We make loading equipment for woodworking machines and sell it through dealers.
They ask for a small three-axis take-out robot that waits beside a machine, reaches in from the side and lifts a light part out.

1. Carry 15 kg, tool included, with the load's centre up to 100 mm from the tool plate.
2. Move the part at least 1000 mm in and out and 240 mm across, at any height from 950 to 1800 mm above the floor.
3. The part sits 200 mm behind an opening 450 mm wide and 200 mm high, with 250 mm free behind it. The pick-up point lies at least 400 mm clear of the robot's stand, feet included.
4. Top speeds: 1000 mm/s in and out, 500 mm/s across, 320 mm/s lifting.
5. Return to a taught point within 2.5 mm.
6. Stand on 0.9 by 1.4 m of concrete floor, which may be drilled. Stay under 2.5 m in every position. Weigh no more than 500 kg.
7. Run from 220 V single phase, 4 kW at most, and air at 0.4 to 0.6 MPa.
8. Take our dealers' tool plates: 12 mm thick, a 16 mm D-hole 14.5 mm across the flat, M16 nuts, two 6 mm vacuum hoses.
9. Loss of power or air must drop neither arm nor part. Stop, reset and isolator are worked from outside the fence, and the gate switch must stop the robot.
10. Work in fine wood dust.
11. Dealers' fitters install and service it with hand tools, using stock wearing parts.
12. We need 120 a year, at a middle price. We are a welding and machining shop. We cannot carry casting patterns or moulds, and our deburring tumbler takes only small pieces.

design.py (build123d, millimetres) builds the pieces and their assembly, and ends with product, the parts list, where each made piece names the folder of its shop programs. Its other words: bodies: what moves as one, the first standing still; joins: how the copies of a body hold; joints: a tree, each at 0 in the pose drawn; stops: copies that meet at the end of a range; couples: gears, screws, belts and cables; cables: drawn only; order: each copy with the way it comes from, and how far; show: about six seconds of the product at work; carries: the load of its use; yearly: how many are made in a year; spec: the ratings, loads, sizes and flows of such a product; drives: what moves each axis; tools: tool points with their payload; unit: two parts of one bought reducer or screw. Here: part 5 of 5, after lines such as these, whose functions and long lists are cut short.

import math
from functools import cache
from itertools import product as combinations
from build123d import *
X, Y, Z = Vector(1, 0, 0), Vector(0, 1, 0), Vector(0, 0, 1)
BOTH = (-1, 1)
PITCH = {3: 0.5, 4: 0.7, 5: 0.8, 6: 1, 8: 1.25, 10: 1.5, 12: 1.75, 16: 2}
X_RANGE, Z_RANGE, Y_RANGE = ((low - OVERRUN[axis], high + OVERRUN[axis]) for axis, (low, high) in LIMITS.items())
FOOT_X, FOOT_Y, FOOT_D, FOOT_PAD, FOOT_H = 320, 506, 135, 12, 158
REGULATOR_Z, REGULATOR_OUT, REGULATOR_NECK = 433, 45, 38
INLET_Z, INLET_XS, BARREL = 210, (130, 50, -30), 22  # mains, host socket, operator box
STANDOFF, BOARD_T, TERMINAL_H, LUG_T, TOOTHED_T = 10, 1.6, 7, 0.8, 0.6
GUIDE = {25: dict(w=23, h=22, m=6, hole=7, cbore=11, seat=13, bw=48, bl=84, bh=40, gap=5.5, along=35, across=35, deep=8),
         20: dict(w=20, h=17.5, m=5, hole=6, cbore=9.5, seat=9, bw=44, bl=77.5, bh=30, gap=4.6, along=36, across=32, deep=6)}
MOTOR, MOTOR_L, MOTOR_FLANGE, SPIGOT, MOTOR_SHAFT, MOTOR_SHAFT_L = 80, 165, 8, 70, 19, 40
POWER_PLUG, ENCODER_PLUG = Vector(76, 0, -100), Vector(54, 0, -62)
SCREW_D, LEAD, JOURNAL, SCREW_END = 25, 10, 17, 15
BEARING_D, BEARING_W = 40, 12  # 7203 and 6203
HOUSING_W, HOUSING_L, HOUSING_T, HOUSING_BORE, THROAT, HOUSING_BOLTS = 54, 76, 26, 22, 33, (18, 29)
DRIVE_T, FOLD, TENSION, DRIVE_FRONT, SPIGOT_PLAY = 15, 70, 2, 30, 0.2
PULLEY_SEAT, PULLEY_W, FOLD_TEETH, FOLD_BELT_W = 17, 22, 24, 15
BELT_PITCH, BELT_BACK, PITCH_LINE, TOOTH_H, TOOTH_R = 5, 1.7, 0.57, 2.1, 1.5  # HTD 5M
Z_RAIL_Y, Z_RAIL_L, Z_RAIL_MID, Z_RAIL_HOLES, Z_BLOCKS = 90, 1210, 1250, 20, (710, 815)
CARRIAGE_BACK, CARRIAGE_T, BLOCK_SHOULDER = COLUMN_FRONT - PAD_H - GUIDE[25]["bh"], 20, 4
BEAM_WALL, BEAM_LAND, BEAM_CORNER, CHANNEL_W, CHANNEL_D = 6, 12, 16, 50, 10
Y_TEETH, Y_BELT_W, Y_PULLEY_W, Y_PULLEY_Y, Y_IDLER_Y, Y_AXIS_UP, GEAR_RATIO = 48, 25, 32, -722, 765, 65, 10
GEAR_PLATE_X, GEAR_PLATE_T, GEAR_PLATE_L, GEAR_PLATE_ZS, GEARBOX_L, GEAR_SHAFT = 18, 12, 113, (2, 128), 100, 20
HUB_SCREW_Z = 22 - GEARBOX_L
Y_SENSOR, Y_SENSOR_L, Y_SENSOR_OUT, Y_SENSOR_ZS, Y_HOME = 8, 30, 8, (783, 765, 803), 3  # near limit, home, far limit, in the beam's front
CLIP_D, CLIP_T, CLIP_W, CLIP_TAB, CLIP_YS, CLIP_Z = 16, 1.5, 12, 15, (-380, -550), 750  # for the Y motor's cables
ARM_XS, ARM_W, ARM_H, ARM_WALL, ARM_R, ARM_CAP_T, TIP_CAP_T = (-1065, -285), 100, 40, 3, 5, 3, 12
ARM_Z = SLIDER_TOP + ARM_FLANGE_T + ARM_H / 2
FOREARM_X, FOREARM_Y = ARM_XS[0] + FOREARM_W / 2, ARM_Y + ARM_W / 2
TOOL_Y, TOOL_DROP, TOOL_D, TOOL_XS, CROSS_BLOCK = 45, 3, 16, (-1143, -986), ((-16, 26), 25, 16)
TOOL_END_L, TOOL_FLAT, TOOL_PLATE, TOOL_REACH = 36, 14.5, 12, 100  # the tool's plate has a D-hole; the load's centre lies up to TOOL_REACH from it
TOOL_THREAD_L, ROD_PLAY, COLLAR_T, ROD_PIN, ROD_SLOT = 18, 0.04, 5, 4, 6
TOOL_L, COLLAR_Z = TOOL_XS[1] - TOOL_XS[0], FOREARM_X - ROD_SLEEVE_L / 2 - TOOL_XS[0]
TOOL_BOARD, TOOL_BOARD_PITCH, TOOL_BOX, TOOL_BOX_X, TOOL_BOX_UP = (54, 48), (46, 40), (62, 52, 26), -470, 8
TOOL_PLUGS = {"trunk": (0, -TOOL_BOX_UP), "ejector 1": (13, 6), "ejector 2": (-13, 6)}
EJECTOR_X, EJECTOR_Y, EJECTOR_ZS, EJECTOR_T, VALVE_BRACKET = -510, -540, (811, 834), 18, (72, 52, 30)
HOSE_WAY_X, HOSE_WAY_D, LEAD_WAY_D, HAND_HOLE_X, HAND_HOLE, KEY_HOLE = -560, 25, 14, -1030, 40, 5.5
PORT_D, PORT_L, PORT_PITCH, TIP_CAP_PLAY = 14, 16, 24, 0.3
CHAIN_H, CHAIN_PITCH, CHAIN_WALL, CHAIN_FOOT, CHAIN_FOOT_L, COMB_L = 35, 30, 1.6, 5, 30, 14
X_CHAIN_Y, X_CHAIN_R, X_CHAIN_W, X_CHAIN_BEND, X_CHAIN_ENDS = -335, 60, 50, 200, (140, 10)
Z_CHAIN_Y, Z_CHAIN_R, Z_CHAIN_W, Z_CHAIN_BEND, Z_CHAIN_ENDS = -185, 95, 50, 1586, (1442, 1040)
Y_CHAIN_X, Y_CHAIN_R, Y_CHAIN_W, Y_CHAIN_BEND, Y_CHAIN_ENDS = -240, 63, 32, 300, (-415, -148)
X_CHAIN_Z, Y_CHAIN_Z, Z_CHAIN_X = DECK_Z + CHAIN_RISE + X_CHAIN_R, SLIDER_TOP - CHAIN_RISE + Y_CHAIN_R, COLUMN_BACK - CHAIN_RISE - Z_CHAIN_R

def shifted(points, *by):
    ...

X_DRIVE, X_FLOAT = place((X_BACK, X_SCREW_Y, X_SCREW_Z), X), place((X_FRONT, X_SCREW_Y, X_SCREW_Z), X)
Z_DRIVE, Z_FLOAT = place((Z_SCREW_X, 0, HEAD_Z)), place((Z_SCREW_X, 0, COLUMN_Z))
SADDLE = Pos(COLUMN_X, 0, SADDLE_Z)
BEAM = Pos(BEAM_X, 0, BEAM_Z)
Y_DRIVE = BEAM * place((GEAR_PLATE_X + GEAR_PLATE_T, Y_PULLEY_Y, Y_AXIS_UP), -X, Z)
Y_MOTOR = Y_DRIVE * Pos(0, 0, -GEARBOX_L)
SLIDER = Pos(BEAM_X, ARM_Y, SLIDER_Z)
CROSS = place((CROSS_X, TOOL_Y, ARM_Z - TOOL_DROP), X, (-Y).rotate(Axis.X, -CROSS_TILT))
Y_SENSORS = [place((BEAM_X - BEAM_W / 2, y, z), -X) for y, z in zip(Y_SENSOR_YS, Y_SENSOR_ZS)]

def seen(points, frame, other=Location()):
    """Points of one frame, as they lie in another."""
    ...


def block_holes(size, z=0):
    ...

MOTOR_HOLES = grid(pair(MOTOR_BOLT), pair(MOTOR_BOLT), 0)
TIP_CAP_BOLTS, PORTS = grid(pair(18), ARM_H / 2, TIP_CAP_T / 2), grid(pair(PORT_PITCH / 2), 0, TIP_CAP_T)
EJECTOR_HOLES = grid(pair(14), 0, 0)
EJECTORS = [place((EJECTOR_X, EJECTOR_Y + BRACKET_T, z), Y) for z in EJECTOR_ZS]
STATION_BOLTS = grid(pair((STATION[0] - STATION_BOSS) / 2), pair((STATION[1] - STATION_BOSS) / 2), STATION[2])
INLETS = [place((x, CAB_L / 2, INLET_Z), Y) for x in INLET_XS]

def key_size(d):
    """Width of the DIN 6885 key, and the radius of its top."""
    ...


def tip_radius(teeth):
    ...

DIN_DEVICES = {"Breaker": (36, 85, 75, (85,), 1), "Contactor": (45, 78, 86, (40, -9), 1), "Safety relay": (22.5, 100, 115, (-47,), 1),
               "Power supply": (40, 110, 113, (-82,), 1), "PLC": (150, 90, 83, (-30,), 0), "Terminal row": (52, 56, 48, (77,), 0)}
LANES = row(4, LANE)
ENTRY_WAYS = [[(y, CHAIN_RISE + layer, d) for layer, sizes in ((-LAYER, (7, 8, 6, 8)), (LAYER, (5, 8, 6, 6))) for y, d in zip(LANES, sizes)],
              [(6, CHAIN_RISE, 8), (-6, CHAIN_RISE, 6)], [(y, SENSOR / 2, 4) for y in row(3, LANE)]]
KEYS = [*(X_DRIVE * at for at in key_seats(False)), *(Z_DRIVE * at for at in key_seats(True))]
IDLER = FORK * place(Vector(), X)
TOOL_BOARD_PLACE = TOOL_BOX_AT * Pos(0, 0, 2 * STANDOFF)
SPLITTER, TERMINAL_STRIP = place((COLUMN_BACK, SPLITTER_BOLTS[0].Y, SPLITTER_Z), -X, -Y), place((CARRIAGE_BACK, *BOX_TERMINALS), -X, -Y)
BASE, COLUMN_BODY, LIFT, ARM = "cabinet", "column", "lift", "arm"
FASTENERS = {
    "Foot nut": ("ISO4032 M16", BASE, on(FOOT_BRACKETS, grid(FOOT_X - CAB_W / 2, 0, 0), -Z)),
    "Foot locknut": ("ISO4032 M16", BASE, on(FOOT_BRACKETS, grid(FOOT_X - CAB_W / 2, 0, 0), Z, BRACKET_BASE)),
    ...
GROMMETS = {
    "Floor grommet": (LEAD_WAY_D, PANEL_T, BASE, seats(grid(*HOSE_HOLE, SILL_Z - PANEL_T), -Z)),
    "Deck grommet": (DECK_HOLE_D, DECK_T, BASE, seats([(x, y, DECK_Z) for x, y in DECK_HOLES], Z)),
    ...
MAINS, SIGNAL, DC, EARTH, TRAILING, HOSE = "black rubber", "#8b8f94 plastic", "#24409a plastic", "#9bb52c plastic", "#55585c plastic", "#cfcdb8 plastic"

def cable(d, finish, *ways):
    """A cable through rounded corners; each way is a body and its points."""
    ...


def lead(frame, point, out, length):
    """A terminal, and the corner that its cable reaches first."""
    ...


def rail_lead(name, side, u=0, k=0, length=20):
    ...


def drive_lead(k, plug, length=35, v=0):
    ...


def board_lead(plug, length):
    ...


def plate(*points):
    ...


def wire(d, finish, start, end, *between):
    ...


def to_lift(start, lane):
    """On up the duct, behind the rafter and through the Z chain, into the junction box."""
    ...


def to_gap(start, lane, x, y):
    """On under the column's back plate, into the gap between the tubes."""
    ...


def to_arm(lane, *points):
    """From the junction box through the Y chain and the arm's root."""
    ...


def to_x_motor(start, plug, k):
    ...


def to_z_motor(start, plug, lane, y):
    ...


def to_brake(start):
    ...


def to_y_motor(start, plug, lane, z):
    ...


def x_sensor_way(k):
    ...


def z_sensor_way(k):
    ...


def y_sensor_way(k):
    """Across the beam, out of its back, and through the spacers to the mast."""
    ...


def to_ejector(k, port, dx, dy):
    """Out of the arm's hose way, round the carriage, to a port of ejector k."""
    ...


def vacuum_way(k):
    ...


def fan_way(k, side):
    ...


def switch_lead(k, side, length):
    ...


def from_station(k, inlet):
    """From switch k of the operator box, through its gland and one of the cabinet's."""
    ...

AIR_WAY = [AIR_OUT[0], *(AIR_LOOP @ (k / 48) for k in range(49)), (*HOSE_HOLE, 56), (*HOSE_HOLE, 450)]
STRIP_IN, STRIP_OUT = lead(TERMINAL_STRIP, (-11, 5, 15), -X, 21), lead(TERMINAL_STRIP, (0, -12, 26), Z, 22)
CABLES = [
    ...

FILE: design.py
    wire(4, DC, rail_lead("Terminal row", -1, 0, length=28), board_lead("supply", 40)),
    wire(8, SIGNAL, from_station(0, 2), rail_lead("Safety relay", 1, -7, length=28), *plate((-370, 158, 200))),
    wire(4, SIGNAL, switch_lead(1, 1, 18), switch_lead(0, 1, 18)),  # the reset's pair joins the stop's cable
    *(wire(3, DC, rail_lead("Safety relay", 1, 7, length=14 + 4 * k), rail_lead("Contactor", 1, 12 * k - 4, 1 - k, 25 + 4 * k)) for k in (0, 1)),
    wire(4, SIGNAL, rail_lead("Safety relay", -1, 0), drive_lead(2, "torque_off", 20), *plate((-292, 10, 150), (80, 55, 215))),
    *(wire(4, SIGNAL, drive_lead(k + 1, "torque_off", 20, 3), drive_lead(k, "torque_off", 20, -3)) for k in (0, 1)),
    wire(4, DC, rail_lead("Safety relay", -1, -7, length=40), board_lead("enable", 70), *plate((-130, -10, 77))),
    wire(6, SIGNAL, rail_lead("PLC", 1, 20), drive_lead(2, "control", 28, -10), *plate((-255, -15, 130), (80, 5, 220))),
    *(wire(6, SIGNAL, drive_lead(k + 1, "control", 28, 10), drive_lead(k, "control", 28, -10)) for k in (0, 1)),
    wire(8, SIGNAL, rail_lead("PLC", 1, 50, length=30), board_lead("PLC", 90), *plate((-225, -5, 100))),
    wire(8, SIGNAL, lead(INLETS[1], Z * -14, -Z, 90), rail_lead("PLC", -1, -50, length=35)),
    wire(6, SIGNAL, lead(INLETS[1], (4, 0, -14), -Z, 60), rail_lead("Safety relay", 1, -3.5, length=38), *plate((-400, 168, 160))),
    *(cable(2, finish, fan_way(k, side)) for k in (0, 1) for side, finish in zip(BOTH, ("red plastic", "black plastic"))),
    cable(8, TRAILING, to_x_motor(drive_lead(0, "motor", 65), POWER_PLUG, 0)),
    cable(6, TRAILING, to_x_motor(drive_lead(0, "encoder", 80), ENCODER_PLUG, 1)),
    cable(8, TRAILING, *to_z_motor(drive_lead(1, "motor", 55), POWER_PLUG, 1, 62)),
    cable(6, TRAILING, *to_z_motor(drive_lead(1, "encoder", 55), ENCODER_PLUG, 2, 46)),
    cable(8, TRAILING, *to_y_motor(drive_lead(2, "motor", 55), POWER_PLUG, 3, CLIP_Z - 3.5)),
    cable(6, TRAILING, *to_y_motor(drive_lead(2, "encoder", 55), ENCODER_PLUG, 2, CLIP_Z + 4)),
    cable(5, TRAILING, *to_brake(board_lead("brake", 260))),
    cable(6, TRAILING, *to_gap(board_lead("Z sensors", 250), 3, SPLITTER.position.X - 8, SPLITTER.position.Y), (COLUMN_BODY, *lead(SPLITTER, (0, -48, 8), -Y, 40)[::-1])),
    cable(7, TRAILING, *to_lift(board_lead("lift", 240), 0), (LIFT, *STRIP_IN[::-1])),
    *(cable(4, SIGNAL, way(k)) for way in (x_sensor_way, z_sensor_way, y_sensor_way) for k in range(3)),
    cable(6, TRAILING, (LIFT, *STRIP_OUT), *to_arm(-6, *lead(TOOL_BOARD_PLACE, (*TOOL_PLUGS["trunk"], 0), -Z, 64)[::-1])),
    *(cable(4, SIGNAL, (ARM, *lead(TOOL_BOARD_PLACE, (*TOOL_PLUGS[f"ejector {k + 1}"], BOARD_T), Z, 16), (TOOL_BOX_X + 9 - 6 * k, EJECTOR_Y - 42, EJECTOR_ZS[k]),
                        *lead(EJECTORS[k], (28, 0, EJECTOR_T / 2), X, 21 - 6 * k)[::-1])) for k in (0, 1)),
    # Air, 0.5 MPa: regulator, cabinet, the three chains, ejectors; vacuum from each ejector to its port at the tip.
    # The hoses end on the faces of the units, whose push-in ports are not drawn
    cable(8, HOSE, *to_lift(AIR_WAY, 1), (LIFT, (Z_CHAIN_X - Z_CHAIN_R, Z_CHAIN_Y + LANES[1], Z_CHAIN_ENDS[1] - COMB_L - 25), (Y_CHAIN_X + 6, Z_CHAIN_Y + LANES[1], Y_CHAIN_Z + Y_CHAIN_R)),
          *to_arm(6, *to_ejector(0, -24, 4, 0))),
    cable(6, HOSE, (ARM, *lead(EJECTORS[0], (6, 0, EJECTOR_T), Z, 30), *lead(EJECTORS[1], (-24, 0, EJECTOR_T), Z, 30)[::-1])),
    *(cable(6, HOSE, vacuum_way(k)) for k in (0, 1)),
]


# ---------------------------------------------------------------- The product

WHITE, BLACK, BLUE = "#dddccf paint", "#16171a paint", "#1f3058 paint"
STEEL, SHEET, ALUMINIUM, STAINLESS = "mild steel S235", "steel DC01", "aluminium 6061-T6", "stainless steel 304"

MADE = {
    (STEEL, WHITE): ("Air post", "Post", "Side rail", "Earth rail", "End rail", "Cross member", "Upright", "Deck", "X rail pad", "Foot plate", "Foot gusset", "Saddle", "Column foot",
                     "Near column tube", "Far column tube", "Head pad", "Column back", "Column rib", "Z rail pad", "Brace leg", "Guide pad", "Near rafter", "Far rafter", "Strut", "Brace flange",
                     "Brace foot", "Z chain plate", "Z drive plate", "Chain guard", "Arm flange", "Arm tube", "Forearm", "Corner cap", "Root cap", "Tip cap", "Arm gusset",
                     "Rod sleeve", "Chain shelf"),
    (SHEET, WHITE): ("Floor pan", "Side panel", "Fan panel", "Switch panel", "Regulator bracket", "Junction cover", "Pulley cover", "Chain driver", "Board box", "Cable duct", "Y flag"),
    (SHEET, BLACK): ("Belt guard", "Screw cover", "Chain tray"),
    (SHEET, "zinc steel"): ("Sensor flag", "Valve bracket"),
    (STEEL, "blackened steel"): ("Pedestal", "Bearing housing", "Floating housing", "X drive plate", "X end plate", "Nut block"),
    (STEEL, BLACK): ("X chain guide", "Tray bracket"),
    (ALUMINIUM, WHITE): ("Mast", "Y carriage", "Gearbox plate"),
    (ALUMINIUM, "black anodised"): ("Z carriage", "Nut yoke", "Stop bar", "Beam spacer", "Drive end plate", "Idler end plate", "Stop block", "Chain guide", "Belt anchor"),
    (ALUMINIUM, "aluminium"): ("Idler fork", "Idler", "Belt clamp", "Cross clamp", "Brake shelf"),
    ("phenolic laminate", "#2a1d16 plastic"): ("Glide strip",),
    (STAINLESS, "stainless steel"): ("Idler axle", "Idler sleeve", "Cross rod"),
    ("alloy steel 42CrMo4", "zinc steel"): ("Tool rod",),
    ("aluminium 6063-T6", WHITE): ("Beam",),
    (STEEL, "zinc steel"): ("Control plate",),
    ("rubber NBR", "#3d6a50 plastic"): ("Deck mat",),
    (SHEET, BLUE): ("Cap", "Cap side"),
    ("FR4", "green plastic"): ("IO board", "Tool board"),
}


def bought(name, finish, grams=None, material=None, threads=(), **more):
    given = {"bought": name, "finish": finish, "grams": grams, "material": material, "threads": list(threads), **more}
    return {word: value for word, value in given.items() if value}


def threads(points, way, d, length, pitch=None, male=False):
    return [{"male": male, "d": d, "pitch": pitch or PITCH[d], "from": tuple(p), "to": tuple(p + way * length)} for p in points]


def guide_block(size, grams):
    guide = GUIDE[size]
    return bought(f"linear guide HGH{size}CA", "dark grey paint", grams, "bearing steel 100Cr6", threads(block_holes(size, guide["bh"]), -Z, guide["m"], guide["deep"]))


def pulley(teeth, width, shaft, grams):
    start = key_size(shaft)[1] + 0.3
    return bought(f"timing pulley HTD 5M, {teeth} teeth, bore {shaft}", "aluminium", grams, ALUMINIUM, threads([Vector(0, start, width / 2)], Y, 4, tip_radius(teeth) - start - 2))


def chain(radius, width, grams):
    return bought(f"cable chain {CHAIN_H} x {width}, R{radius}, with strain-relief combs", "#17181c plastic", grams, "PA6")


def ball_screw(name, grams):
    return bought(name, "steel", grams, "bearing steel 100Cr6", threads([Z * (2 * BEARING_W - HOUSING_BORE)], Z, JOURNAL, 15, 1, True))


MOTOR_NAME = "servo motor 220 V 750 W, 2.39 N m, 3000 rpm, with absolute encoder"
GEARBOX_NAME, BRAKE_NAME = "planetary gearbox 80 mm, 10:1, for 2.5 kN across its shaft", "spring-applied brake 24 V 10 W, 4 N m"
X_SCREW_NAME, Z_SCREW_NAME = "ball screw 25 x 10, 530 long", "ball screw 25 x 10, 1365 long"
FOOT_NAME, REGULATOR_NAME = "bolt-down levelling foot M16, 135 mm, for three M8 floor anchors", "filter regulator G1/4, 5 um, 0.4 to 0.6 MPa, with gauge"
STOP_NAME, RESET_NAME, ISOLATOR_NAME = "emergency stop switch, 2 NC, 24 V", "reset push switch 24 V", "lockable mains isolator switch 250 V 25 A, with unswitched earth terminal"
STATION_NAME = "control station enclosure IP65, three 22 mm holes"
BARREL_THREAD, BLOCK_THREAD = threads([Vector()], -Z, BARREL, 14, 1.5, True), threads([Vector()], -Z, BARREL, 13, 1.5)

BOUGHT = {
    "Levelling foot": bought(FOOT_NAME, "chrome", 1500, STEEL, threads([Z * FOOT_H], -Z, 16, 100, male=True)),
    "Foot pad": bought(FOOT_NAME, "#2a2624 plastic", 190, "rubber NBR"),
    "Fan": bought("fan 120 x 25, 24 V 3 W", "black plastic", 160, "PBT-GF30 V0"),
    "Fan filter": bought("dust filter for 120 mm fan", "black plastic", 30, "ABS"),
    "Operator box": bought(STATION_NAME, "light grey plastic", 340, "PC V0", threads(STATION_BOLTS, -Z, 4, 14)),
    "Operator lid": bought(STATION_NAME, "yellow plastic", 120, "PC V0"),
    "Stop button": bought(STOP_NAME, "red plastic", 40, "PA6", BARREL_THREAD),
    "Stop contacts": bought(STOP_NAME, "black plastic", 50, "PA6 V0", BLOCK_THREAD),
    "Reset button": bought(RESET_NAME, "blue plastic", 20, "PA6", BARREL_THREAD),
    "Reset contacts": bought(RESET_NAME, "black plastic", 40, "PA6 V0", BLOCK_THREAD),
    "Isolator knob": bought(ISOLATOR_NAME, "red plastic", 40, "PA6", BARREL_THREAD),
    "Isolator": bought(ISOLATOR_NAME, "grey plastic", 130, "PA6 V0", BLOCK_THREAD),
    "Mains gland": bought("cable gland M22 with strain relief, for 10 mm cable", "black plastic", 15, "PA6", BARREL_THREAD),
    "Control gland": bought("cable gland M22 with strain relief, for 8 mm cable", "black plastic", 15, "PA6", BARREL_THREAD),
    **{f"{name} entry": bought(f"angled split cable entry IP54, with gasket and inserts for {len(ways)} cables", "black plastic", 70, "PA6 V0")
       for name, ways in zip(("Chain", "Motor", "Sensor"), ENTRY_WAYS)},
    "Host socket": bought("panel socket, 19 poles, for host interlock, gate switch and teach pendant", "zinc steel", 60, "zinc", BARREL_THREAD),
    "Panel nut": bought("lock nut M22 x 1.5", "black plastic", 4, "PA6", threads([Vector()], Z, BARREL, 6, 1.5)),
    "Regulator": bought(REGULATOR_NAME, "#e2e0cc paint", 330, "aluminium A380", threads([Vector()], Z, REGULATOR_NECK, 14, 1.5, True)),
    "Regulator bowl": bought(REGULATOR_NAME, "#1c1c14 plastic", 40, "PC"),
    "Regulator knob": bought(REGULATOR_NAME, "#aaa99f plastic", 20, "acetal (POM)"),
    "Regulator gauge": bought(REGULATOR_NAME, "stainless steel", 60, STAINLESS),
    "Regulator nut": bought("ring nut M38 x 1.5", "#e2e0cc plastic", 8, "acetal (POM)", threads([Vector()], Z, REGULATOR_NECK, 9, 1.5)),
    "Servo drive": bought("servo drive 220 V 750 W, 5 A, 15 A peak, with quick-stop input, dynamic brake and safe torque off", "light grey plastic", 1400, "PC-ABS V0"),
    "Braking resistor": bought("braking resistor 40 ohm 100 W", "aluminium", 300, ALUMINIUM),
    "Mains filter": bought("mains filter 250 V 20 A", "zinc steel", 550, SHEET),
    "DIN rail": bought("DIN rail 35 x 7.5", "zinc steel", None, SHEET),
    "Breaker": bought("circuit breaker, 2 poles, C20", "white plastic", 230, "PA6 V0"),
    "Contactor": bought("contactor 25 A, coil 24 V", "dark grey plastic", 480, "PA6 V0"),
    "Safety relay": bought("safety relay 24 V, category 4, with two instant contacts and two delayed by 0.5 s", "yellow plastic", 210, "PA6 V0"),
    "Power supply": bought("power supply 220 V to 24 V 5 A", "aluminium", 600, ALUMINIUM),
    "PLC": bought("PLC 24 V, three axes, 16 inputs, 16 outputs", "dark grey plastic", 550, "PC-ABS V0"),
    "Terminal row": bought("terminal blocks 4 mm2 with earth terminals", "grey plastic", 120, "PA6 V0"),
    "Earth lug": bought("ring terminal M5 for the earth wire", "zinc steel", None, "copper"),
    "Earth washer": bought("toothed lock washer DIN 6798 A M5", "zinc steel", None, "spring steel"),
    "Mains plug": bought("mains plug IEC 60309, 250 V 32 A, with earth", "blue plastic", 220, "PA6 V0"),
    "X rail": bought("linear guide HGH25CA", "steel", 1660, "bearing steel 100Cr6"),
    "Z rail": bought("linear guide HGH25CA", "steel", 3880, "bearing steel 100Cr6"),
    "Y rail": bought("linear guide HGH20CA", "steel", 3230, "bearing steel 100Cr6"),
    "X block": guide_block(25, 510),
    "Z block": guide_block(25, 510),
    "Y block": guide_block(20, 300),
    "X ball screw": ball_screw(X_SCREW_NAME, 1750),
    "Z ball screw": ball_screw(Z_SCREW_NAME, 4650),
    "X ball nut": bought(X_SCREW_NAME, "steel", 550, "case-hardening steel 16MnCr5"),
    "Z ball nut": bought(Z_SCREW_NAME, "steel", 550, "case-hardening steel 16MnCr5"),
    "Servo motor": bought(MOTOR_NAME, "#1b1d22 paint", 2600, "aluminium A380"),
    "Motor shaft": bought(MOTOR_NAME, "steel", 160, "steel C45"),
    "Fixed outer ring": bought("angular-contact ball bearing 7203 B 2RS", "steel", 45, "bearing steel 100Cr6"),
    "Fixed inner ring": bought("angular-contact ball bearing 7203 B 2RS", "steel", 20, "bearing steel 100Cr6"),
    "Floating outer ring": {"bought": "BEARING 6203"},
    "Floating inner ring": {"bought": "BEARING 6203"},
    "Idler outer ring": {"bought": "BEARING 6002"},
    "Idler inner ring": {"bought": "BEARING 6002"},
    "Circlip": bought("circlip DIN 471 17 x 1", "blackened steel", None, "spring steel", flexible=True),
    "Hub circlip": bought("circlip DIN 471 15 x 1", "blackened steel", None, "spring steel", flexible=True),
    "Key": bought("parallel key DIN 6885 A 5 x 5 x 16", "steel", None, "steel C45"),
    "Locknut": bought("self-locking bearing locknut M17 x 1", "blackened steel", 30, "steel C45", threads([Vector()], Z, JOURNAL, 13, 1)),
    "Screw pulley": pulley(FOLD_TEETH, PULLEY_W, SCREW_END, 55),
    "Motor pulley": pulley(FOLD_TEETH, PULLEY_W, MOTOR_SHAFT, 45),
    "Y pulley": pulley(Y_TEETH, Y_PULLEY_W, GEAR_SHAFT, 350),
    "Fold belt": bought("timing belt HTD 260-5M-15", "black rubber", 15, "rubber CR"),
    "Y belt": bought("timing belt HTD 5M-25, steel cord, open, 3210 long", "black rubber", 330, "TPU"),  # strained to BELT_TENSION; its ends meet in the clamp, but it is drawn closed
    "Brake": bought(BRAKE_NAME, "blackened steel", 800, STEEL),
    "Brake hub": bought(BRAKE_NAME, "steel", 100, "steel C45"),
    "Gearbox": bought(GEARBOX_NAME, "#8f9294 paint", 1900, "aluminium A380", [*threads(MOTOR_HOLES, -Z, 6, 14), *threads(shifted(MOTOR_HOLES, 0, 0, -GEARBOX_L), Z, 6, 14)]),
    "Gearbox input": bought(GEARBOX_NAME, "steel", 200, "alloy steel 42CrMo4", threads([Vector(0, 12.3, HUB_SCREW_Z)], Y, 4, 4.5)),
    "Gearbox output": bought(GEARBOX_NAME, "steel", 400, "alloy steel 42CrMo4"),
    "Buffer": bought("urethane buffer 16 x 15 with M6 stud", "black rubber", 7, "TPU", threads([Vector()], -Z, 6, 10, male=True)),
    "Damper": bought("profile damper 28 x 26, 30 J in 12 mm, with M6 stud", "#17181c plastic", 14, "TPE", threads([Vector()], -Z, 6, 10, male=True)),
    "Sensor": bought("inductive proximity sensor 24 V, 5 mm", "#d9772b plastic", 25, "ABS"),
    "Y sensor": bought("flush inductive proximity sensor M8 x 1, 24 V, 3 mm", "blackened steel", 12, STAINLESS, threads([Z * Y_SENSOR_OUT], -Z, Y_SENSOR, Y_SENSOR_L, 1, True)),
    "Cable clip": bought("cable P-clip 16", "white plastic", None, "PA6"),
    "Sensor splitter": bought("sensor distribution box 24 V, three M8 sockets", "black plastic", 70, "PA6 V0"),
    "Terminal strip": bought("terminal strip, 10 poles", "grey plastic", 70, "PA6 V0"),
    "X chain": chain(X_CHAIN_R, X_CHAIN_W, 50),
    "X chain towed end": chain(X_CHAIN_R, X_CHAIN_W, 250),
    "Z chain": chain(Z_CHAIN_R, Z_CHAIN_W, 90),
    "Z chain towed end": chain(Z_CHAIN_R, Z_CHAIN_W, 560),
    "Y chain": chain(Y_CHAIN_R, Y_CHAIN_W, 710),
    "Y chain towed end": chain(Y_CHAIN_R, Y_CHAIN_W, 40),
    "Ejector": bought("vacuum ejector with normally open solenoid valve 24 V 2 W, non-return valve, blow-off, pressure switch and silencer", "aluminium", 110, ALUMINIUM, threads(EJECTOR_HOLES, Z, 3, 10)),
    "Vacuum port": bought("push-in bulkhead fitting M14 x 1 for 6 mm hose", "nickel brass", 24, "brass C360", threads([Vector()], -Z, PORT_D, PORT_L, 1, True)),
}

PIECES = {name: {"folder": name.lower().replace(" ", "_"), "material": material, "finish": finish} for (material, finish), names in MADE.items() for name in names}
PIECES["Near rafter"]["folder"] = PIECES["Far rafter"]["folder"]
PIECES["Tool rod"]["threads"] = [*threads([Vector()], Z, TOOL_D, TOOL_END_L, male=True), *threads([Z * TOOL_L], -Z, TOOL_D, TOOL_THREAD_L, male=True)]
PIECES["Tip cap"]["threads"] = threads(PORTS, -Z, PORT_D, TIP_CAP_T, 1)
PIECES["Beam"]["threads"] = threads([p for at in Y_SENSORS for p in seen([Vector()], at, BEAM)], X, Y_SENSOR, BEAM_WALL, 1)
PIECES |= BOUGHT | {name: {"bought": standard} for name, (standard, _, _) in FASTENERS.items()}
PIECES |= {name: bought(f"{'blind ' * name.endswith('plug')}rubber grommet for a hole of {size}, wall {wall}", "black rubber", None, "rubber EPDM") for name, (size, wall, _, _) in GROMMETS.items()}
PIECES["Fan stud"]["finish"] = PIECES["Outlet stud"]["finish"] = WHITE


def c(name, *numbers):
    """Copies of a piece by number; of a fastener or grommet, all of them."""
    return [f"{name}-{n}" for n in numbers or range(1, len((FASTENERS | GROMMETS)[name][-1]) + 1)]


def first(*names):
    return [f"{name}-1" for name in names]


def share(name, k, parts):
    """The kth of so many equal shares of a fastener's copies."""
    every = c(name)
    return every[k * len(every) // parts:(k + 1) * len(every) // parts]


def turning(k):
    """What turns with the screw of fold drive k: 1 is X, 2 is Z."""
    return [*c("Fixed inner ring", 2 * k - 1, 2 * k), *(f"{name}-{k}" for name in ("Floating inner ring", "Circlip", "Locknut", "Key", "Screw pulley"))]


def standing(k):
    return [*c("Fixed outer ring", 2 * k - 1, 2 * k), *(f"{name}-{k}" for name in ("Bearing housing", "Floating housing", "Floating outer ring", "Servo motor", "Fold belt"))]


BODIES = {  # a cable chain rolls between two bodies; its anchored part is listed with one and its towed part with the other
    BASE: [],
    COLUMN_BODY: [*first("Saddle", "X ball nut", "Nut block", "X chain guide", "X chain towed end", "Sensor flag", "Column foot", "Near column tube", "Far column tube", "Column back", "Brake shelf",
                         "Column rib", "Cable duct", "Z drive plate", "Brake", "Sensor splitter", "Stop bar", "Screw cover", "Cap", "Guide pad", "Near rafter", "Far rafter", "Z chain plate", "Z chain"),
                  *(copy for name in ("Head pad", "Z rail pad", "Z rail", "Brace leg", "Strut", "Brace foot", "Cap side") for copy in c(name, 1, 2)),
                  *c("X block", 1, 2, 3, 4), *c("Brace flange", 1, 2, 3, 4), *c("Damper", 5, 6), *c("Buffer", 1, 2), *c("Sensor", 4, 5, 6), *standing(2)],
    LIFT: [*first("Z carriage", "Z ball nut", "Nut yoke", "Mast", "Junction cover", "Terminal strip", "Chain shelf", "Beam", "Drive end plate", "Idler end plate", "Stop block",
                  "Gearbox plate", "Pulley cover", "Gearbox", "Y belt", "Idler fork", "Idler axle", "Chain tray", "Glide strip", "Chain guide", "Chain guard", "Y chain", "Z chain towed end"),
           *(copy for name in ("Y rail", "Idler inner ring", "Tray bracket", "Cable clip") for copy in c(name, 1, 2)),
           *c("Z block", 1, 2, 3, 4), *c("Beam spacer", 1, 2, 3), *c("Idler sleeve", 1, 2, 3), *c("Damper", 7, 8), *c("Y sensor", 1, 2, 3), "Sensor flag-2", "Servo motor-3"],
    ARM: [*first("Y carriage", "Y flag", "Belt anchor", "Belt clamp", "Chain driver", "Arm flange", "Arm tube", "Forearm", "Corner cap", "Root cap", "Tip cap", "Arm gusset", "Rod sleeve", "Tool rod",
                 "Cross clamp", "Cross rod", "Board box", "Tool board", "Valve bracket", "Y chain towed end"), *c("Y block", 1, 2, 3, 4), *c("Vacuum port", 1, 2), *c("Ejector", 1, 2)],
    "X screw": ["X ball screw-1", *turning(1)],
    "X rotor": ["Motor shaft-1", "Motor pulley-1"],
    "Z screw": ["Z ball screw-1", "Brake hub-1", "Key-3", *c("Hub circlip", 1, 2), *turning(2)],
    "Z rotor": ["Motor shaft-2", "Motor pulley-2"],
    "Y pulley": first("Y pulley", "Gearbox output"),
    "Y rotor": ["Motor shaft-3", "Gearbox input-1"],
    "Y idler": ["Idler-1", *c("Idler outer ring", 1, 2)],
}
for name, (_, bodies, _) in FASTENERS.items():
    bodies = (bodies,) if isinstance(bodies, str) else bodies
    for k, body in enumerate(bodies):
        BODIES[body] += share(name, k, len(bodies))
for name, (_, _, body, _) in GROMMETS.items():
    BODIES[body] += c(name)


def joined(how, pairs):
    return [[a, b, how] for a, b in pairs]


POSTS = ["Air post-1", *c("Post", 1, 2, 3)]
SIDES = ["Side rail-1", "Earth rail-1", *c("Side rail", 2, 3)]
LEGS, RAFTERS = c("Brace leg", 1, 2), ("Near rafter-1", "Far rafter-1")
COLUMN_TUBES = ("Near column tube-1", "Far column tube-1")
JOINS = [
    *joined("weld", [  # MAG fillet welds; long seams are stitched
        *((POSTS[k], SIDES[k // 2 + level]) for k in range(4) for level in (0, 2)),
        *((POSTS[k], f"End rail-{k % 2 + level}") for k in range(4) for level in (1, 3)),
        *((f"Cross member-{k}", rail) for k in (1, 2) for rail in SIDES[2:]),
        *((f"Upright-{k}", rail) for k in (1, 2) for rail in SIDES[1::2]),
        *(("Floor pan-1", rail) for rail in SIDES[:2]),
        *(("Deck-1", piece) for piece in (*POSTS, *SIDES[2:], *c("Cross member", 1, 2), *c("X rail pad", 1, 2))),
        *((POSTS[k], f"Foot plate-{k + 1}") for k in range(4)),
        *((piece, f"Foot gusset-{2 * k + n}") for k in range(4) for n in (1, 2) for piece in (POSTS[k], f"Foot plate-{k + 1}")),
        *((COLUMN_TUBES[k], piece) for k in (0, 1) for piece in ("Column foot-1", "Column back-1", f"Head pad-{k + 1}", f"Z rail pad-{k + 1}")),
        *((LEGS[k - 1], piece) for k in (1, 2) for piece in (f"Brace foot-{k}", RAFTERS[k - 1], f"Strut-{k}")),
        *((piece, f"Brace flange-{2 * k - n}") for k in (1, 2) for n, piece in enumerate((RAFTERS[k - 1], f"Strut-{k}"))),
        (LEGS[0], "Guide pad-1"), (COLUMN_TUBES[1], "Column rib-1"),
        *(("Cap-1", side) for side in c("Cap side", 1, 2)),
        *(("Arm tube-1", piece) for piece in first("Arm flange", "Forearm", "Corner cap", "Root cap", "Arm gusset")),
        *(("Forearm-1", piece) for piece in first("Arm gusset", "Rod sleeve"))]),
    *joined("press", [
        *(("Fan panel-1", stud) for stud in c("Fan stud")),
        *(("Switch panel-1", stud) for stud in c("Outlet stud")),
        *zip(("Control plate-1", *c("Side panel", 1, 2), "Fan panel-1", "Switch panel-1"), c("Earth stud")),
        *(("Control plate-1", standoff) for standoff in c("IO board standoff")),
        *(("Board box-1", standoff) for standoff in c("Tool board standoff")),
        *((piece, dowel) for piece, name in zip(first("Y carriage", "Saddle", "Z drive plate", "Z carriage", "Tool rod"), ("Arm dowel", "Column dowel", "Brake shelf dowel", "Beam dowel", "Rod pin"))
          for dowel in c(name)),
        *zip(c("Head pad", 1, 2), c("Head dowel")),
        *(("Idler-1", ring) for ring in c("Idler outer ring", 1, 2)),
        ("X ball screw-1", "Floating inner ring-1"), ("Z ball screw-1", "Floating inner ring-2")]),
    *joined("snap", [
        *((f"DIN rail-{2 - sizes[4]}", f"{name}-{n + 1}") for name, sizes in DIN_DEVICES.items() for n in range(len(sizes[3]))),
        ("X ball screw-1", "Circlip-1"), *(("Z ball screw-1", clip) for clip in ("Circlip-2", *c("Hub circlip", 1, 2)))]),
    ["Deck-1", "Deck mat-1", "glue"],  # the apron's curled end lies loose
]


def slide(name, on_body, moves, at, axis, travel):
    return {"name": name, "type": "slide", "on": on_body, "moves": moves, "at": tuple(at.position), "axis": tuple(axis), "range": travel}


def spindle(name, on_body, at, axis):
    return {"name": name, "type": "hinge", "on": on_body, "moves": name, "at": tuple(at.position), "axis": tuple(axis)}


def put(pieces, way=Z, travel=100, **more):
    return {"put": [pieces] if isinstance(pieces, str) else pieces, "from": tuple(way), "travel": travel, **more}


def along(pieces, *moves):
    return {"put": [pieces] if isinstance(pieces, str) else pieces, "path": [tuple(move) for move in moves]}


def laid(piece, how):
    return {"put": [piece], "in_place": how}


def chain_laid(axis):
    return {"put": first(f"{axis} chain", f"{axis} chain towed end"), "in_place": "threaded"}  # one chain, laid in link by link


def group(name, *steps):
    return {"group": name, "steps": list(steps)}


def screwed(name, k=0, parts=1):
    """Steps that put in a share of a fastener's copies, each along its own axis."""
    standard, _, places = FASTENERS[name]
    length, ways = int([*standard.split("x"), 0][1]), {}
    for copy in share(name, k, parts):
        way = Plane(places[int(copy.rpartition("-")[2]) - 1]).z_dir
        ways.setdefault(tuple(round(v, 6) for v in way), []).append(copy)
    return [put(names, Vector(way), length + 15) for way, names in ways.items()]


def pushed(name):
    return [put(copy, Plane(at).z_dir, GROMMETS[name][1] + 10) for copy, at in zip(c(name), GROMMETS[name][-1])]


def ring_pair(name, n):
    return [f"{name} outer ring-{n}", f"{name} inner ring-{n}"]


def fold_drive(k, axis, out, *more):
    """A screw drive as it is built on the bench; out points through its drive plate."""
    return group(
        f"{axis} drive", put([f"{axis} ball screw-1", f"{axis} ball nut-1"]), put(ring_pair("Floating", k), -out, 30), put(f"Circlip-{k}", -out, 20), put(f"Bearing housing-{k}", out, 130),
        put(ring_pair("Fixed", 2 * k - 1), out, 130), put(ring_pair("Fixed", 2 * k), out, 130), put(f"Locknut-{k}", out, 100),
        put(f"{axis} drive plate-1", out), *screwed("Housing screw", k - 1, 2),
        put([f"Servo motor-{k}", f"Motor shaft-{k}"], -out, 50), *screwed("Motor screw", k - 1, 2), *screwed("Motor washer", k - 1, 2), *screwed("Motor nut", k - 1, 2),
        put(f"Key-{k}", Plane(KEYS[k - 1]).z_dir, 10), put([f"Screw pulley-{k}", f"Motor pulley-{k}"], out, 90), *screwed("Pulley set screw", 2 * k - 2, 5), *screwed("Pulley set screw", 2 * k - 1, 5),
        laid(f"Fold belt-{k}", "wound"), *more)  # the endless belt slides on together with its two pulleys


def earthed(k, inward):
    """Stud, toothed washer, lug and nut of earth point k."""
    return [put(f"Earth stud-{k}", -inward, 20), *(put(piece, inward, 20) for piece in (f"Earth washer-{k + 1}", f"Earth lug-{k + 1}", f"Earth nut-{k}"))]


def brace(k, out):
    return group(f"brace {k}", put(LEGS[k - 1]), put(f"Brace foot-{k}", -Z), put(f"Strut-{k}", -out), put(RAFTERS[k - 1]),
                 put(c("Brace flange", 2 * k - 1, 2 * k), -out), *([put("Guide pad-1", -out, 20)] if k == 1 else []))


ORDER = [  # each weldment is machined and coated after its last welded piece, before anything is screwed to it
    # Cabinet frame
    put(POSTS), put(SIDES[:2], Z, 420), put(c("End rail", 1, 2), Z, 420), put(c("Upright", 1, 2), -X), put(SIDES[2:]), put(c("End rail", 3, 4)),
    put(c("Cross member", 1, 2)), put(c("Foot plate", 1, 2), -X), put(c("Foot plate", 3, 4), X), put(c("Foot gusset", *range(1, 9))),
    put("Deck-1"), put(c("X rail pad", 1, 2)), put("Floor pan-1", -Z, 50),
    group("feet", put([*c("Levelling foot", 1, 2, 3, 4), *c("Foot pad", 1, 2, 3, 4)]), put(c("Foot nut"), Z, 60)), put("@feet", -Z, 50), put(c("Foot locknut")),
    put("Deck mat-1"), *pushed("Floor grommet"), *pushed("Deck grommet"), *pushed("Deck edge guard"), put(first("Chain entry", "Motor entry", "Sensor entry")), *screwed("Entry screw"),
    # X axis. The plates' screws are tightened last, each with the nut run close to that end.
    put(c("X rail", 1, 2)), *screwed("X rail screw"), put(c("X block", 2, 4), X, 400), put(c("X block", 1, 3), -X, 140),
    put(c("Pedestal", 1, 2, 3)), *screwed("Pedestal screw"), put(c("Sensor", 1, 2, 3)), *screwed("Sensor screw", 0, 2),
    group("saddle", put("Saddle-1"), put(c("Column dowel"), Z, 30), put("Nut block-1"), *screwed("Nut block screw"), put("Sensor flag-1", -Z), *screwed("Flag screw", 0, 2)),
    put("@saddle"), *screwed("Saddle screw"),
    fold_drive(1, "X", X, put(c("Damper", 3, 4), -X, 20)), put("@X drive", X, 520), *screwed("Ball nut screw", 0, 2),

    group("X end", put("X end plate-1"), put("Floating housing-1", X), *screwed("Floating washer", 0, 2), *screwed("X floating screw"), put(c("Damper", 1, 2), X, 20)),
    put("@X end", -X, 50), *screwed("X plate screw"), put("Belt guard-1", X), *screwed("Belt guard screw"),
    # Column. Once the carriage is on, the Z nut's screws are tightened at the top of its stroke and the floating housing's at the bottom.
    fold_drive(2, "Z", Z, *pushed("Brake grommet"), put(c("Brake shelf dowel"), Z, 30), put("Brake shelf-1"), *screwed("Brake shelf screw"),
               put("Hub circlip-1", Z, 50), put("Key-3", Y, 10), put(first("Brake", "Brake hub"), Z, 50), put("Hub circlip-2", Z, 30), *screwed("Brake screw")),
    group("column", put("Column foot-1"), put(list(COLUMN_TUBES)), put("Column back-1", X), put("Column rib-1", -X), put(c("Head pad", 1, 2)), put(c("Z rail pad", 1, 2), -X),
          put(c("Head dowel"), Z, 30), put(c("Z rail", 1, 2), -X), *screwed("Z rail screw"), put(c("Z block", 1, 3), Z, 1250), put(c("Z block", 2, 4), Z, 1150),
          along("Column grommet-1", -Y * 20, -X * 160), *pushed("Sensor grommet"),
          put("Sensor splitter-1", -X, 170), *screwed("Splitter screw"), put(c("Sensor", 4, 5, 6), Y), *screwed("Sensor screw", 1, 2),
          put("Floating housing-2", -X, 150), *screwed("Floating washer", 1, 2), *screwed("Z floating screw"),
          put("Nut yoke-1", -X, 150), put("@Z drive", Z, 1300), *screwed("Head screw"), *screwed("Ball nut screw", 1, 2),
          put("Stop bar-1", -X), *screwed("Stop bar screw"), put("Screw cover-1", -X), *screwed("Strip screw"), put(c("Damper", 5, 6), Z, 20), put(c("Buffer", 1, 2), -Z, 20)),
    put("@column", Z, 150), *screwed("Column screw"),
    # Z carriage
    group("Z carriage", put("Z carriage-1"), put(c("Beam dowel"), -X, 30), put("Mast-1", X), *screwed("Mast screw"), put("Sensor flag-2", X), *screwed("Flag screw", 1, 2),
          *pushed("Mast edge guard"), put("Terminal strip-1", -X), *screwed("Terminal screw"), put("Chain shelf-1", -X), *screwed("Shelf screw")),
    put("@Z carriage", -X), *screwed("Z carriage screw"), *screwed("Yoke screw"),
    # Y slide
    group("idler", put("Idler-1"), put(ring_pair("Idler", 1), -X, 40), put("Idler sleeve-2", X, 30), put(ring_pair("Idler", 2), X, 40),
          put("Idler sleeve-1", -X, 20), put("Idler sleeve-3", X, 20),
          put("Idler fork-1", Y), put("Idler axle-1", X, 60), *screwed("Axle set screw")),
    group("drive end", put("Drive end plate-1"), put("Gearbox plate-1", -Y), *screwed("Gearbox plate screw"), put("Damper-7", Y, 20)),
    group("idler end", put("Idler end plate-1"), put("Stop block-1", -Y), *screwed("Stop block screw"), put("Damper-8", -Y, 20)),
    group("slide", put("Beam-1"), put(c("Y rail", 1, 2)), *screwed("Y rail screw"), put(c("Y block", 2, 4), -Y, 300), put(c("Y block", 1, 3), -Y, 150),
          put("@idler", Y, 130), put("@idler end", Y, 80), put("@drive end", -Y, 40), *screwed("End plate screw"), *screwed("Tension screw"), *screwed("Tension lock screw"),
          put(first("Gearbox", "Gearbox input", "Gearbox output"), X), *screwed("Gearbox screw"), put("Y pulley-1", -X, 50), *screwed("Pulley set screw", 4, 5),
          put(["Servo motor-3", "Motor shaft-3"], X, 60), *screwed("Y motor screw"), put(c("Hub set screw"), Y, 45),
          along("Belt clamp-1", Y * 170, Z * 60), laid("Y belt-1", "threaded"), put("Belt anchor-1"), *screwed("Belt clamp screw"),
          put("Pulley cover-1", -X), *screwed("Pulley cover screw"), *pushed("Beam grommet"), put(c("Y sensor", 1, 2, 3), -X, 40), put(c("Y sensor nut"), -X, 20),
          put(c("Tray bracket", 1, 2), X), *screwed("Tray bracket screw"), put(c("Cable clip", 1, 2), X), *screwed("Clip screw"),
          put("Beam spacer-3", X), put("Chain guide-1", X), *screwed("Chain guide screw")),
    put(c("Beam spacer", 1, 2), -X), put("@slide", -X, 150), *screwed("Beam screw"),  # spacers and slide hang on the dowels while the screws go in
    along("Chain tray-1", Z * 20, Y * 1400), along("Glide strip-1", Z * 20, Y * 1400), *screwed("Tray screw"),
    # Braces
    brace(1, -Y), brace(2, Y), put("@brace 1", -Y), put("@brace 2", Y), *screwed("Brace washer"), *screwed("Brace screw"), *screwed("Brace foot screw"),
    # Arm
    group("Y carriage", put("Y carriage-1"), put(c("Arm dowel"), Z, 30), put("Valve bracket-1", -Z), *screwed("Valve bracket screw"), put(c("Ejector", 1, 2), Y), *screwed("Ejector screw"),
          put("Y flag-1", -Z), *screwed("Y flag screw")),
    put("@Y carriage", Z, 130), *screwed("Y carriage screw"), *screwed("Anchor screw"),
    group("tool rod", put("Tool rod-1"), put(c("Rod pin"), Y, 30)),
    group("arm", put("Arm flange-1"), put("Arm tube-1"), put("Corner cap-1", -X), put("Root cap-1", X), put("Forearm-1", Y), put("Arm gusset-1"), put("Rod sleeve-1", -X),
          *pushed("Root edge guard"), *pushed("Hose grommet"), along("Corner grommet-1", -Y * (ARM_W / 2 - 4), X * (HAND_HOLE_X - FOREARM_X), -Z * 60), *pushed("Hand hole plug"),
          put("Tip cap-1", Y, 30), *screwed("Tip cap screw"), put(c("Vacuum port", 1, 2), Y, 30), put("@tool rod", -X), put("Rod nut-1", X, 30), put("Cross clamp-1", -X, 70),
          put("Cross rod-1", Plane(CROSS).y_dir, 60), *screwed("Cross set screw"), put("Tool nut-1", -X, 40), put("Tool nut-2", -X, 30)),
    put("@arm"), *screwed("Arm screw"),
    group("board box", put("Board box-1"), put(c("Tool board standoff"), Y, 30)), put("@board box", -Y), *screwed("Board box screw"), *pushed("Board grommet"),
    put("Tool board-1", -Y), *screwed("Tool board screw"),
    # Cable chains and covers
    put("X chain guide-1", Y, 30), *screwed("X guide screw"), chain_laid("X"), along(c("X chain deck screw"), -Z * 100, -X * 450),
    along(c("X chain nut"), Z * 45, -Y * 80), *screwed("X chain tow screw"),
    put("Z chain plate-1", X), *screwed("Z chain plate screw"), chain_laid("Z"), *screwed("Z chain anchor screw"),
    along(c("Z chain nut"), -X * 8, -Z * 40), *screwed("Z chain tow screw"),
    chain_laid("Y"), *screwed("Y chain anchor screw"), put("Chain driver-1"), *screwed("Driver screw"), *screwed("Y chain tow screw"), along(c("Y chain nut"), -Z * 8, -Y * 40),
    put("Cable duct-1", X), *screwed("Duct screw"), put("Chain guard-1"), *screwed("Chain guard screw"), put("Junction cover-1", -X), *screwed("Junction cover screw"),
    group("cap", put("Cap-1"), put("Cap side-1", -Y), put("Cap side-2", Y)), put("@cap", Z, 150), *screwed("Cap screw"), *pushed("Cap plug"),
    # Controls, air and panels
    group("controls", put("Control plate-1"), *earthed(1, -X), put(c("IO board standoff"), X, 20), put("IO board-1", -X), *screwed("IO board screw"),
          put([*c("Servo drive", 1, 2, 3), "Braking resistor-1", "Mains filter-1", *c("DIN rail", 1, 2)], -X), *screwed("Device screw"),
          put([f"{name}-{n + 1}" for name, sizes in DIN_DEVICES.items() for n in range(len(sizes[3]))], -X)),
    put("@controls", -X, 520), *screwed("Control plate screw"),
    *(along(pieces, -X * 250, Z * 60, -X * 250) for pieces in first("Earth washer", "Earth lug", "Earth screw")),
    *(group(f"side panel {k}", put(f"Side panel-{k}"), *earthed(k + 1, inward)) for k, inward in ((1, X), (2, -X))),
    group("fan panel", put("Fan panel-1"), *earthed(4, Y), put(c("Fan stud"), -Y, 40), put(c("Fan filter", 1, 2), Y), put(c("Fan", 1, 2), Y), *screwed("Fan nut")),
    group("switch panel", put("Switch panel-1"), *earthed(5, -Y), put(c("Outlet stud"), Y, 20), put(c("Fan filter", 3, 4), -Y), *screwed("Outlet nut"),
          put(first("Mains gland", "Host socket", "Control gland"), Y), put(c("Panel nut", 1, 2, 3), -Y)),
    put("@fan panel", -Y), put("@switch panel", Y), put("@side panel 1", -X, 40), put("@side panel 2", X, 40), *screwed("Panel screw"),
    put("Regulator bracket-1", -Y), *screwed("Regulator screw"), put(first("Regulator", "Regulator bowl", "Regulator knob", "Regulator gauge"), -Z, 80), put("Regulator nut-1", Z, 80),
    group("lid", put("Operator lid-1"), put(first("Stop button", "Reset button", "Isolator knob")), put(first("Stop contacts", "Reset contacts", "Isolator"), -Z)),
    group("operator box", put("Operator box-1"), put("Mains gland-2", Y, 30), put(["Mains gland-3", "Control gland-2"], -Y, 30),
          along("Panel nut-4", -Y * 20, Z * 80), along(c("Panel nut", 5, 6), Y * 20, Z * 80), put("@lid"), *screwed("Lid screw")),
    put("@operator box"), put("Mains plug-1"),
]

SCREW_THRUST = round(2.39 * 2 * math.pi * 0.9 / (LEAD / 1000))
BELT_THRUST = round(2.39 * GEAR_RATIO * 0.95 * 2 * math.pi / (Y_TEETH * BELT_PITCH / 1000))
TOOL_POINT = Vector(TOOL_XS[0] + TOOL_END_L / 2, TOOL_Y, ARM_Z - TOOL_DROP)

product = {
    "name": "Three-axis side-entry loading robot",
    "yearly": 120,
    "pieces": PIECES,
    "bodies": BODIES,
    "joins": JOINS,
    "joints": [
        slide("X", BASE, COLUMN_BODY, SADDLE, X, X_RANGE),
        slide("Z", COLUMN_BODY, LIFT, Pos(CARRIAGE_BACK, 0, sum(Z_BLOCKS) / 2), Z, Z_RANGE),
        slide("Y", LIFT, ARM, SLIDER, Y, Y_RANGE),
        spindle("X screw", BASE, X_DRIVE, X), spindle("X rotor", BASE, X_DRIVE * Pos(FOLD, 0, 0), X),
        spindle("Z screw", COLUMN_BODY, Z_DRIVE, Z), spindle("Z rotor", COLUMN_BODY, Z_DRIVE * Pos(FOLD, 0, 0), Z),
        spindle("Y pulley", LIFT, Y_DRIVE, X), spindle("Y rotor", LIFT, Y_MOTOR, X), spindle("Y idler", LIFT, IDLER, X)],
    "stops": [{"joint": joint, "at": at, "between": pieces}
              for joint, travel, *ends in (("X", X_RANGE, ["Saddle-1", "Damper-1"], ["Saddle-1", "Damper-3"]), ("Z", Z_RANGE, ["Z carriage-1", "Damper-5"], ["Nut yoke-1", "Buffer-1"]),
                                           ("Y", Y_RANGE, ["Belt anchor-1", "Damper-7"], ["Belt anchor-1", "Damper-8"]))
              for at, pieces in zip(travel, ends)],
    "couples": [
        *({"follows": f"{axis} screw", "drive": axis, "ratio": -360 / LEAD, "between": [f"{axis} ball screw-1", f"{axis} ball nut-1"], "unit": True} for axis in "XZ"),
        *({"follows": f"{axis} rotor", "drive": f"{axis} screw", "between": [f"Motor pulley-{k}", f"Screw pulley-{k}"], "belt": f"Fold belt-{k}"} for k, axis in enumerate("XZ", 1)),
        {"follows": "Y pulley", "drive": "Y", "ratio": -360 / (Y_TEETH * BELT_PITCH), "between": ["Belt anchor-1", "Y pulley-1"], "belt": "Y belt-1"},
        {"follows": "Y idler", "drive": "Y pulley", "between": ["Idler-1", "Y pulley-1"], "belt": "Y belt-1"},
        {"follows": "Y rotor", "drive": "Y pulley", "ratio": GEAR_RATIO, "between": ["Gearbox input-1", "Gearbox output-1"], "unit": True}],
    # The PLC holds X and Z to 2 m/s2 and Y to 4 m/s2; a quick stop is harder. Loaded and raised, the loose robot would tip from about 2.7 m/s2, so it is run only
    # with each foot bolted to a concrete floor by three M8 anchors (a blow on the X dampers pulls each with under 3 kN). The anchors are set on site
    "drives": [
        {"joint": "X", "by": ["Servo motor-1", "Motor shaft-1"], "rated": SCREW_THRUST, "peak": 3 * SCREW_THRUST, "speed": 500},
        {"joint": "Z", "by": ["Servo motor-2", "Motor shaft-2"], "rated": SCREW_THRUST, "peak": 3 * SCREW_THRUST, "speed": 320, "brake": True},
        {"joint": "Y", "by": ["Servo motor-3", "Motor shaft-3"], "rated": BELT_THRUST, "peak": 3 * BELT_THRUST, "speed": 1000}],  # the drive caps this peak at BELT_TENSION
    "tools": [{"on": "Tool rod-1", "at": tuple(TOOL_POINT), "payload_kg": 15}],
    "cables": CABLES,
    "order": ORDER,
    "show": [
        {"move": {"Y": 800, "X": 150, "Z": 130}, "seconds": 1.2}, {"move": {"X": 0, "Z": 60}, "seconds": 0.7}, {"move": {"X": 150, "Z": 130}, "seconds": 0.7},
        {"move": {"Y": 0, "Z": 380}, "seconds": 1.2}, {"move": {"X": 0}, "seconds": 0.7}, {"move": {"Z": 0}, "seconds": 1.8}],
    "carries": [{"on": ["Tool rod-1"], "newtons": 150}],
    "spec": {"grams": 395000,
             "volts": 220, "watts": 4000, "mates": [["Tool rod-1", "M16"]],
             "loads": [{"on": "Tool rod-1", "newtons": 190, "way": (0, 0.33, -0.95), "at": tuple(TOOL_POINT - X * TOOL_REACH)}]},  # the payload while Y and Z speed up
}
